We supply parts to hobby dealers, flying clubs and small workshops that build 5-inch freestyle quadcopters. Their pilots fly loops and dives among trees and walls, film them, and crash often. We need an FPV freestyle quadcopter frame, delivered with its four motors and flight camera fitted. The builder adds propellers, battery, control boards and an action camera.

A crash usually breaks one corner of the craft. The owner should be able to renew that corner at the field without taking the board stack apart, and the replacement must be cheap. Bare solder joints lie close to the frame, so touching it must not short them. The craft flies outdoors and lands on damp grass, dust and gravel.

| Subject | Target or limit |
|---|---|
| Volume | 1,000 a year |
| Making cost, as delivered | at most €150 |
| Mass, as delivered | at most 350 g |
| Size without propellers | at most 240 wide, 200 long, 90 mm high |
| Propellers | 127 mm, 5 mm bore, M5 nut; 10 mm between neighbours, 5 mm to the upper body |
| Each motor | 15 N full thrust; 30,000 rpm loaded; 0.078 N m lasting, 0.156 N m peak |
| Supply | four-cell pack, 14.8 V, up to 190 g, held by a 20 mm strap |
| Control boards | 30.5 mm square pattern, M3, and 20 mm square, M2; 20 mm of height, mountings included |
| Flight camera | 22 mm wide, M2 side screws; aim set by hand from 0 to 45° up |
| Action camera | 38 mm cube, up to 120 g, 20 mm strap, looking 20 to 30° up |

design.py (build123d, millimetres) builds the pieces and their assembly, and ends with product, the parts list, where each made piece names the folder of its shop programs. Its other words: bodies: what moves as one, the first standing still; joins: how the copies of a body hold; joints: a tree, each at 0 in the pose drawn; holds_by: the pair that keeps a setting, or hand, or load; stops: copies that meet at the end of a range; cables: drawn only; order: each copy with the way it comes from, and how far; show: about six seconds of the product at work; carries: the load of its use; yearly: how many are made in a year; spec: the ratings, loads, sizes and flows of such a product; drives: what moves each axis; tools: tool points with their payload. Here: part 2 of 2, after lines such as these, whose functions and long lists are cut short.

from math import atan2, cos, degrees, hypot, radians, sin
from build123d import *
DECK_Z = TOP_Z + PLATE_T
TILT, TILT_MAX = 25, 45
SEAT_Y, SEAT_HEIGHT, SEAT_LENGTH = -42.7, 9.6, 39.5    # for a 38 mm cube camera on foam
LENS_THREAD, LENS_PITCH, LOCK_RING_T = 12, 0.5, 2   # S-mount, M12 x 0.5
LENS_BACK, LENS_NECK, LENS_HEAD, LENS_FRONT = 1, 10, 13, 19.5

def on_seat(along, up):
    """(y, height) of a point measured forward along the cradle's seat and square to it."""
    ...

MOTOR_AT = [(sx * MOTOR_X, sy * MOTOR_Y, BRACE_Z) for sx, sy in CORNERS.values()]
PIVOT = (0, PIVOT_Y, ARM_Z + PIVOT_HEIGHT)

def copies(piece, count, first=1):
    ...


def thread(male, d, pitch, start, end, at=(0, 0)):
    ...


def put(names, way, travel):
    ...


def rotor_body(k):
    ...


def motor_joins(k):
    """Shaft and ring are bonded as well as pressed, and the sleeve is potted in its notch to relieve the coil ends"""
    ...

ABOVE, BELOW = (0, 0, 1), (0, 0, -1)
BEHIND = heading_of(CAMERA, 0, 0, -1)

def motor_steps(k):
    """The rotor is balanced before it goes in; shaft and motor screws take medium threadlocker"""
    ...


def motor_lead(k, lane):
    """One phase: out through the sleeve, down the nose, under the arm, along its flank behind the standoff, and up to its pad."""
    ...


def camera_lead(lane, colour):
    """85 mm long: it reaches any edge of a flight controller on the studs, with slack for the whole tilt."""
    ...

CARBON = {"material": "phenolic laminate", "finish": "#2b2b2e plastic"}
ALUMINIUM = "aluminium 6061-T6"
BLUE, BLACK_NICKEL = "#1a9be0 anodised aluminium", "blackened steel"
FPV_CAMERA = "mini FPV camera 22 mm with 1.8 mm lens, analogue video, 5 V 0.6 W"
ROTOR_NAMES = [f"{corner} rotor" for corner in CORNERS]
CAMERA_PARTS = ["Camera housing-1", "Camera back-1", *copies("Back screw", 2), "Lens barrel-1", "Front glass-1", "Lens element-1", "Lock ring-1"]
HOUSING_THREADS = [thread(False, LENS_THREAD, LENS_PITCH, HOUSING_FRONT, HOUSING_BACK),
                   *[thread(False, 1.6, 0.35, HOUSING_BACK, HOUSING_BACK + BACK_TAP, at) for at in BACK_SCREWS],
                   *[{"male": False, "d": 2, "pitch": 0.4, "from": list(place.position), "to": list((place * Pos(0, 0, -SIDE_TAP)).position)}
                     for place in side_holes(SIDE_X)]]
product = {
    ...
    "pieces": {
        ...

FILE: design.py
        "Magnet": {"bought": "arc magnet N52SH 7 x 4.8 x 1.6", "material": "neodymium", "finish": "nickel", "grams": 0.39},
        "Bearing outer ring": {"bought": "BEARING 684"},
        "Bearing inner ring": {"bought": "BEARING 684"},
        "Preload ring": {"bought": "ORING 3.8x1", "material": "rubber NBR"},
        "Shim": {"bought": "ISO7089 M2.5"},
        "Shaft screw": {"bought": "ISO4762 M2x5"},
        "Motor screw": {"bought": "ISO4762 M3x10", "material": "aluminium 7075-T6", "finish": BLUE, "grams": 0.37},
        "Frame screw": {"bought": "ISO7380 M3x8", "finish": BLACK_NICKEL},
        "Arm screw": {"bought": "ISO7380 M3x10", "finish": BLACK_NICKEL},
        "Cradle screw": {"bought": "ISO4762 M3x10", "finish": BLACK_NICKEL},
        "Camera screw": {"bought": "ISO7045 M2x5", "finish": BLACK_NICKEL},
        "Camera washer": {"bought": "ISO7089 M2", "finish": BLACK_NICKEL},
        "Damper ring": {"bought": "ORING 2.8x2", "material": "silicone", "finish": "#ee2830 plastic"},
        "Board disc": {"bought": "insulating disc 35 x 0.5 mm, self-adhesive, with four holes", **CARBON, "grams": 0.6},
        "Standoff sleeve": {"bought": "heat-shrink sleeve 6.4 mm", "material": "rubber", "finish": "black rubber", "grams": 0.2},
        "Lead sleeve": {"bought": "heat-shrink sleeve 6 mm, adhesive lined", "material": "rubber", "finish": "black rubber", "grams": 0.1},
        "Lead tape": {"bought": "self-adhesive cloth tape 12 mm", "material": "fabric", "finish": "black rubber", "grams": 0.1},
        "Camera housing": {"bought": FPV_CAMERA, "material": "ABS", "finish": "#d81820 paint", "grams": 3.5, "threads": HOUSING_THREADS},
        "Camera back": {"bought": FPV_CAMERA, "material": "ABS", "finish": "#6a686b plastic", "grams": 2.5},
        "Back screw": {"bought": FPV_CAMERA, "material": "cold-heading steel C10C", "finish": BLACK_NICKEL, "grams": 0.2,
                       "threads": [thread(True, 1.6, 0.35, 0, -8)]},
        "Lens barrel": {"bought": FPV_CAMERA, "material": ALUMINIUM, "finish": "#18181a paint", "grams": 3.6,
                        "threads": [thread(True, LENS_THREAD, LENS_PITCH, LENS_BACK, LENS_NECK)]},
        "Front glass": {"bought": FPV_CAMERA, "material": "glass", "finish": "#14141c clear", "grams": 0.7},
        "Lens element": {"bought": FPV_CAMERA, "material": "glass", "finish": "clear", "grams": 0.1},
        "Lock ring": {"bought": FPV_CAMERA, "material": ALUMINIUM, "finish": "#18181a paint", "grams": 0.3,
                      "threads": [thread(False, LENS_THREAD, LENS_PITCH, 0, LOCK_RING_T)]},
        "Camera plug": {"bought": "camera plug, JST SH 3-pin, 5 V 1 A", "material": "PA6", "finish": "white plastic", "grams": 0.1},
        "Video plug": {"bought": "supply and video plug, JST SH 3-pin, 5 V 1 A", "material": "PA6", "finish": "black plastic", "grams": 0.1},
    },
    "bodies": {
        "frame": ["Base plate-1"],
        **{name: rotor_body(k) for k, name in enumerate(ROTOR_NAMES)},
        "camera": [*CAMERA_PARTS, "Camera plug-1", *copies("Camera washer", 4), *copies("Camera screw", 4)],
    },
    "joins": [
        *[[name, "Brace-1", "press"] for name in copies("Insert nut", 5) + copies("Board standoff", 4)],
        *[[ring, stud, "press"] for ring, stud in zip(copies("Damper ring", 4), copies("Board standoff", 4))],   # stretched on
        *[join for k in range(4) for join in motor_joins(k)],
        ["Battery pad-1", "Top plate-1", "glue"],
        *[["Board disc-1", name, "glue"] for name in copies("Insert nut", 5)],
        *[[sleeve, post, "press"] for sleeve, post in zip(copies("Standoff sleeve", 4), copies("Standoff", 4, 3))],   # shrunk on
        *[[name, "Cradle-1", "press"] for name in copies("Cradle bush", 4)],
        ["Camera plug-1", "Camera back-1", "press"],
        *[[name, "Lens barrel-1", "glue"] for name in ("Front glass-1", "Lens element-1")],
    ],
    "joints": [
        *[{"name": name, "type": "hinge", "on": "frame", "moves": name, "at": list(at), "axis": [0, 0, 1]}
          for name, at in zip(ROTOR_NAMES, MOTOR_AT)],
        {"name": "camera tilt", "type": "hinge", "on": "frame", "moves": "camera", "at": list(PIVOT), "axis": [-1, 0, 0],
         "range": [-TILT, TILT_MAX - TILT], "holds_by": ["Camera washer-3", "Side plate-1"]},
    ],
    "stops": [{"joint": "camera tilt", "at": at, "between": ["Camera screw-3", "Side plate-1"]} for at in (-TILT, TILT_MAX - TILT)],
    # Direct drives of 3.9 mN m an ampere: 20 A lasting, 40 A in bursts, 30,000 rpm under a 5-inch propeller.
    "drives": [{"joint": name, "by": [f"Stator-{k + 1}", f"Rotor ring-{k + 1}"], "rated": 0.078, "peak": 0.156, "speed": 180000, "brake": False}
               for k, name in enumerate(ROTOR_NAMES)],
    "tools": [{"on": "Cradle-1", "at": [0, on_seat(SEAT_LENGTH / 2, 19)[0], DECK_Z + on_seat(SEAT_LENGTH / 2, 19)[1]], "payload_kg": 0.12}],
    # The frame is sold without battery, speed controller and flight controller, which the builder adds on the board standoffs.
    # Battery rail: four-cell pack, 14.8 V (16.8 V full), through an XT60 to a four-channel 40 A speed controller.
    #   Each motor: one channel, by three 20 AWG leads, whose tinned ends are soldered to the pads at the controller's front or rear edge.
    #   The controller senses back EMF and brakes electrically.
    # 5 V rail: the flight controller's regulator, 0.12 A, by the video plug (red, black) to the camera's socket; yellow is video.
    # Stop: the radio's disarm switch or its failsafe stops all four channels, and pulling the XT60 isolates them.
    "cables": [*[motor_lead(k, lane) for k in range(4) for lane in range(3)],
               *[camera_lead(lane, colour) for lane, colour in enumerate(("yellow", "black", "red"))]],
    "order": [   # frame screws take medium threadlocker
        {"put": ["Base plate-1"]},
        *[put([name], ABOVE, 12) for name in copies("Arm", 4)],
        {"group": "brace", "steps": [{"put": ["Brace-1"]}, put(copies("Insert nut", 5) + copies("Board standoff", 4), ABOVE, 6),
                                     put(["Board disc-1"], ABOVE, 14)]},
        put(["@brace"], ABOVE, 12),
        put(copies("Arm screw", 9), BELOW, 14),   # 0.8 N m
        put(copies("Damper ring", 4), ABOVE, 12),
        put(copies("Standoff", 8), ABOVE, 22),
        put(copies("Frame screw", 8), BELOW, 12),
        put(copies("Standoff sleeve", 4), ABOVE, 33),
        *[step for k in range(4) for step in motor_steps(k)],
        put(["Video plug-1"], ABOVE, 35),
        {"group": "camera", "steps": [
            {"put": CAMERA_PARTS}, put(["Camera plug-1"], BEHIND, 6), put(["Side plate-1"], (1, 0, 0), 8), put(["Side plate-2"], (-1, 0, 0), 8),
            *[put([f"{piece}-{n}", f"{piece}-{n + 2}"], (side, 0, 0), 8)
              for n, side in ((1, 1), (2, -1)) for piece in ("Camera washer", "Camera screw")]]},
        put(["@camera"], ABOVE, 40),
        put(["Top plate-1"], ABOVE, 12),
        put(copies("Frame screw", 4, 9), ABOVE, 12),
        {"group": "cradle", "steps": [{"put": ["Cradle-1"]}, put(copies("Cradle bush", 4), BELOW, 4)]},
        put(["@cradle"], ABOVE, 10),
        put(copies("Cradle screw", 4), ABOVE, 48),   # on the bushes, 0.3 N m
        put(["Battery pad-1"], ABOVE, 45),
    ],
    "show": [
        {"move": {"camera tilt": -TILT}, "seconds": 0.8},
        {"move": {"camera tilt": TILT_MAX - TILT}, "seconds": 1.2},
        {"move": {"camera tilt": 0}, "seconds": 0.6},
        *[{"move": {name: (-1) ** k * turns * 360 for k, name in enumerate(ROTOR_NAMES)}, "seconds": seconds, "steady": True}
          for turns, seconds in ((1, 1.2), (6, 2.4))],
    ],
    "carries": [{"on": ["Battery pad-1"], "newtons": 1.9}, {"on": ["Cradle-1"], "newtons": 1.2}],
    "spec": {
        "grams": 290,
        "volts": 14.8,
        "mates": [["Motor shaft-1", "M5"], ["Board standoff-1", "M3"], ["Brace-1", "holes 30.5"], ["Base plate-1", "holes 20"]],
        "loads": [{"on": name, "newtons": 15, "way": [0, 0, 1]} for name in copies("Motor shaft", 4)],   # full thrust
    },
}
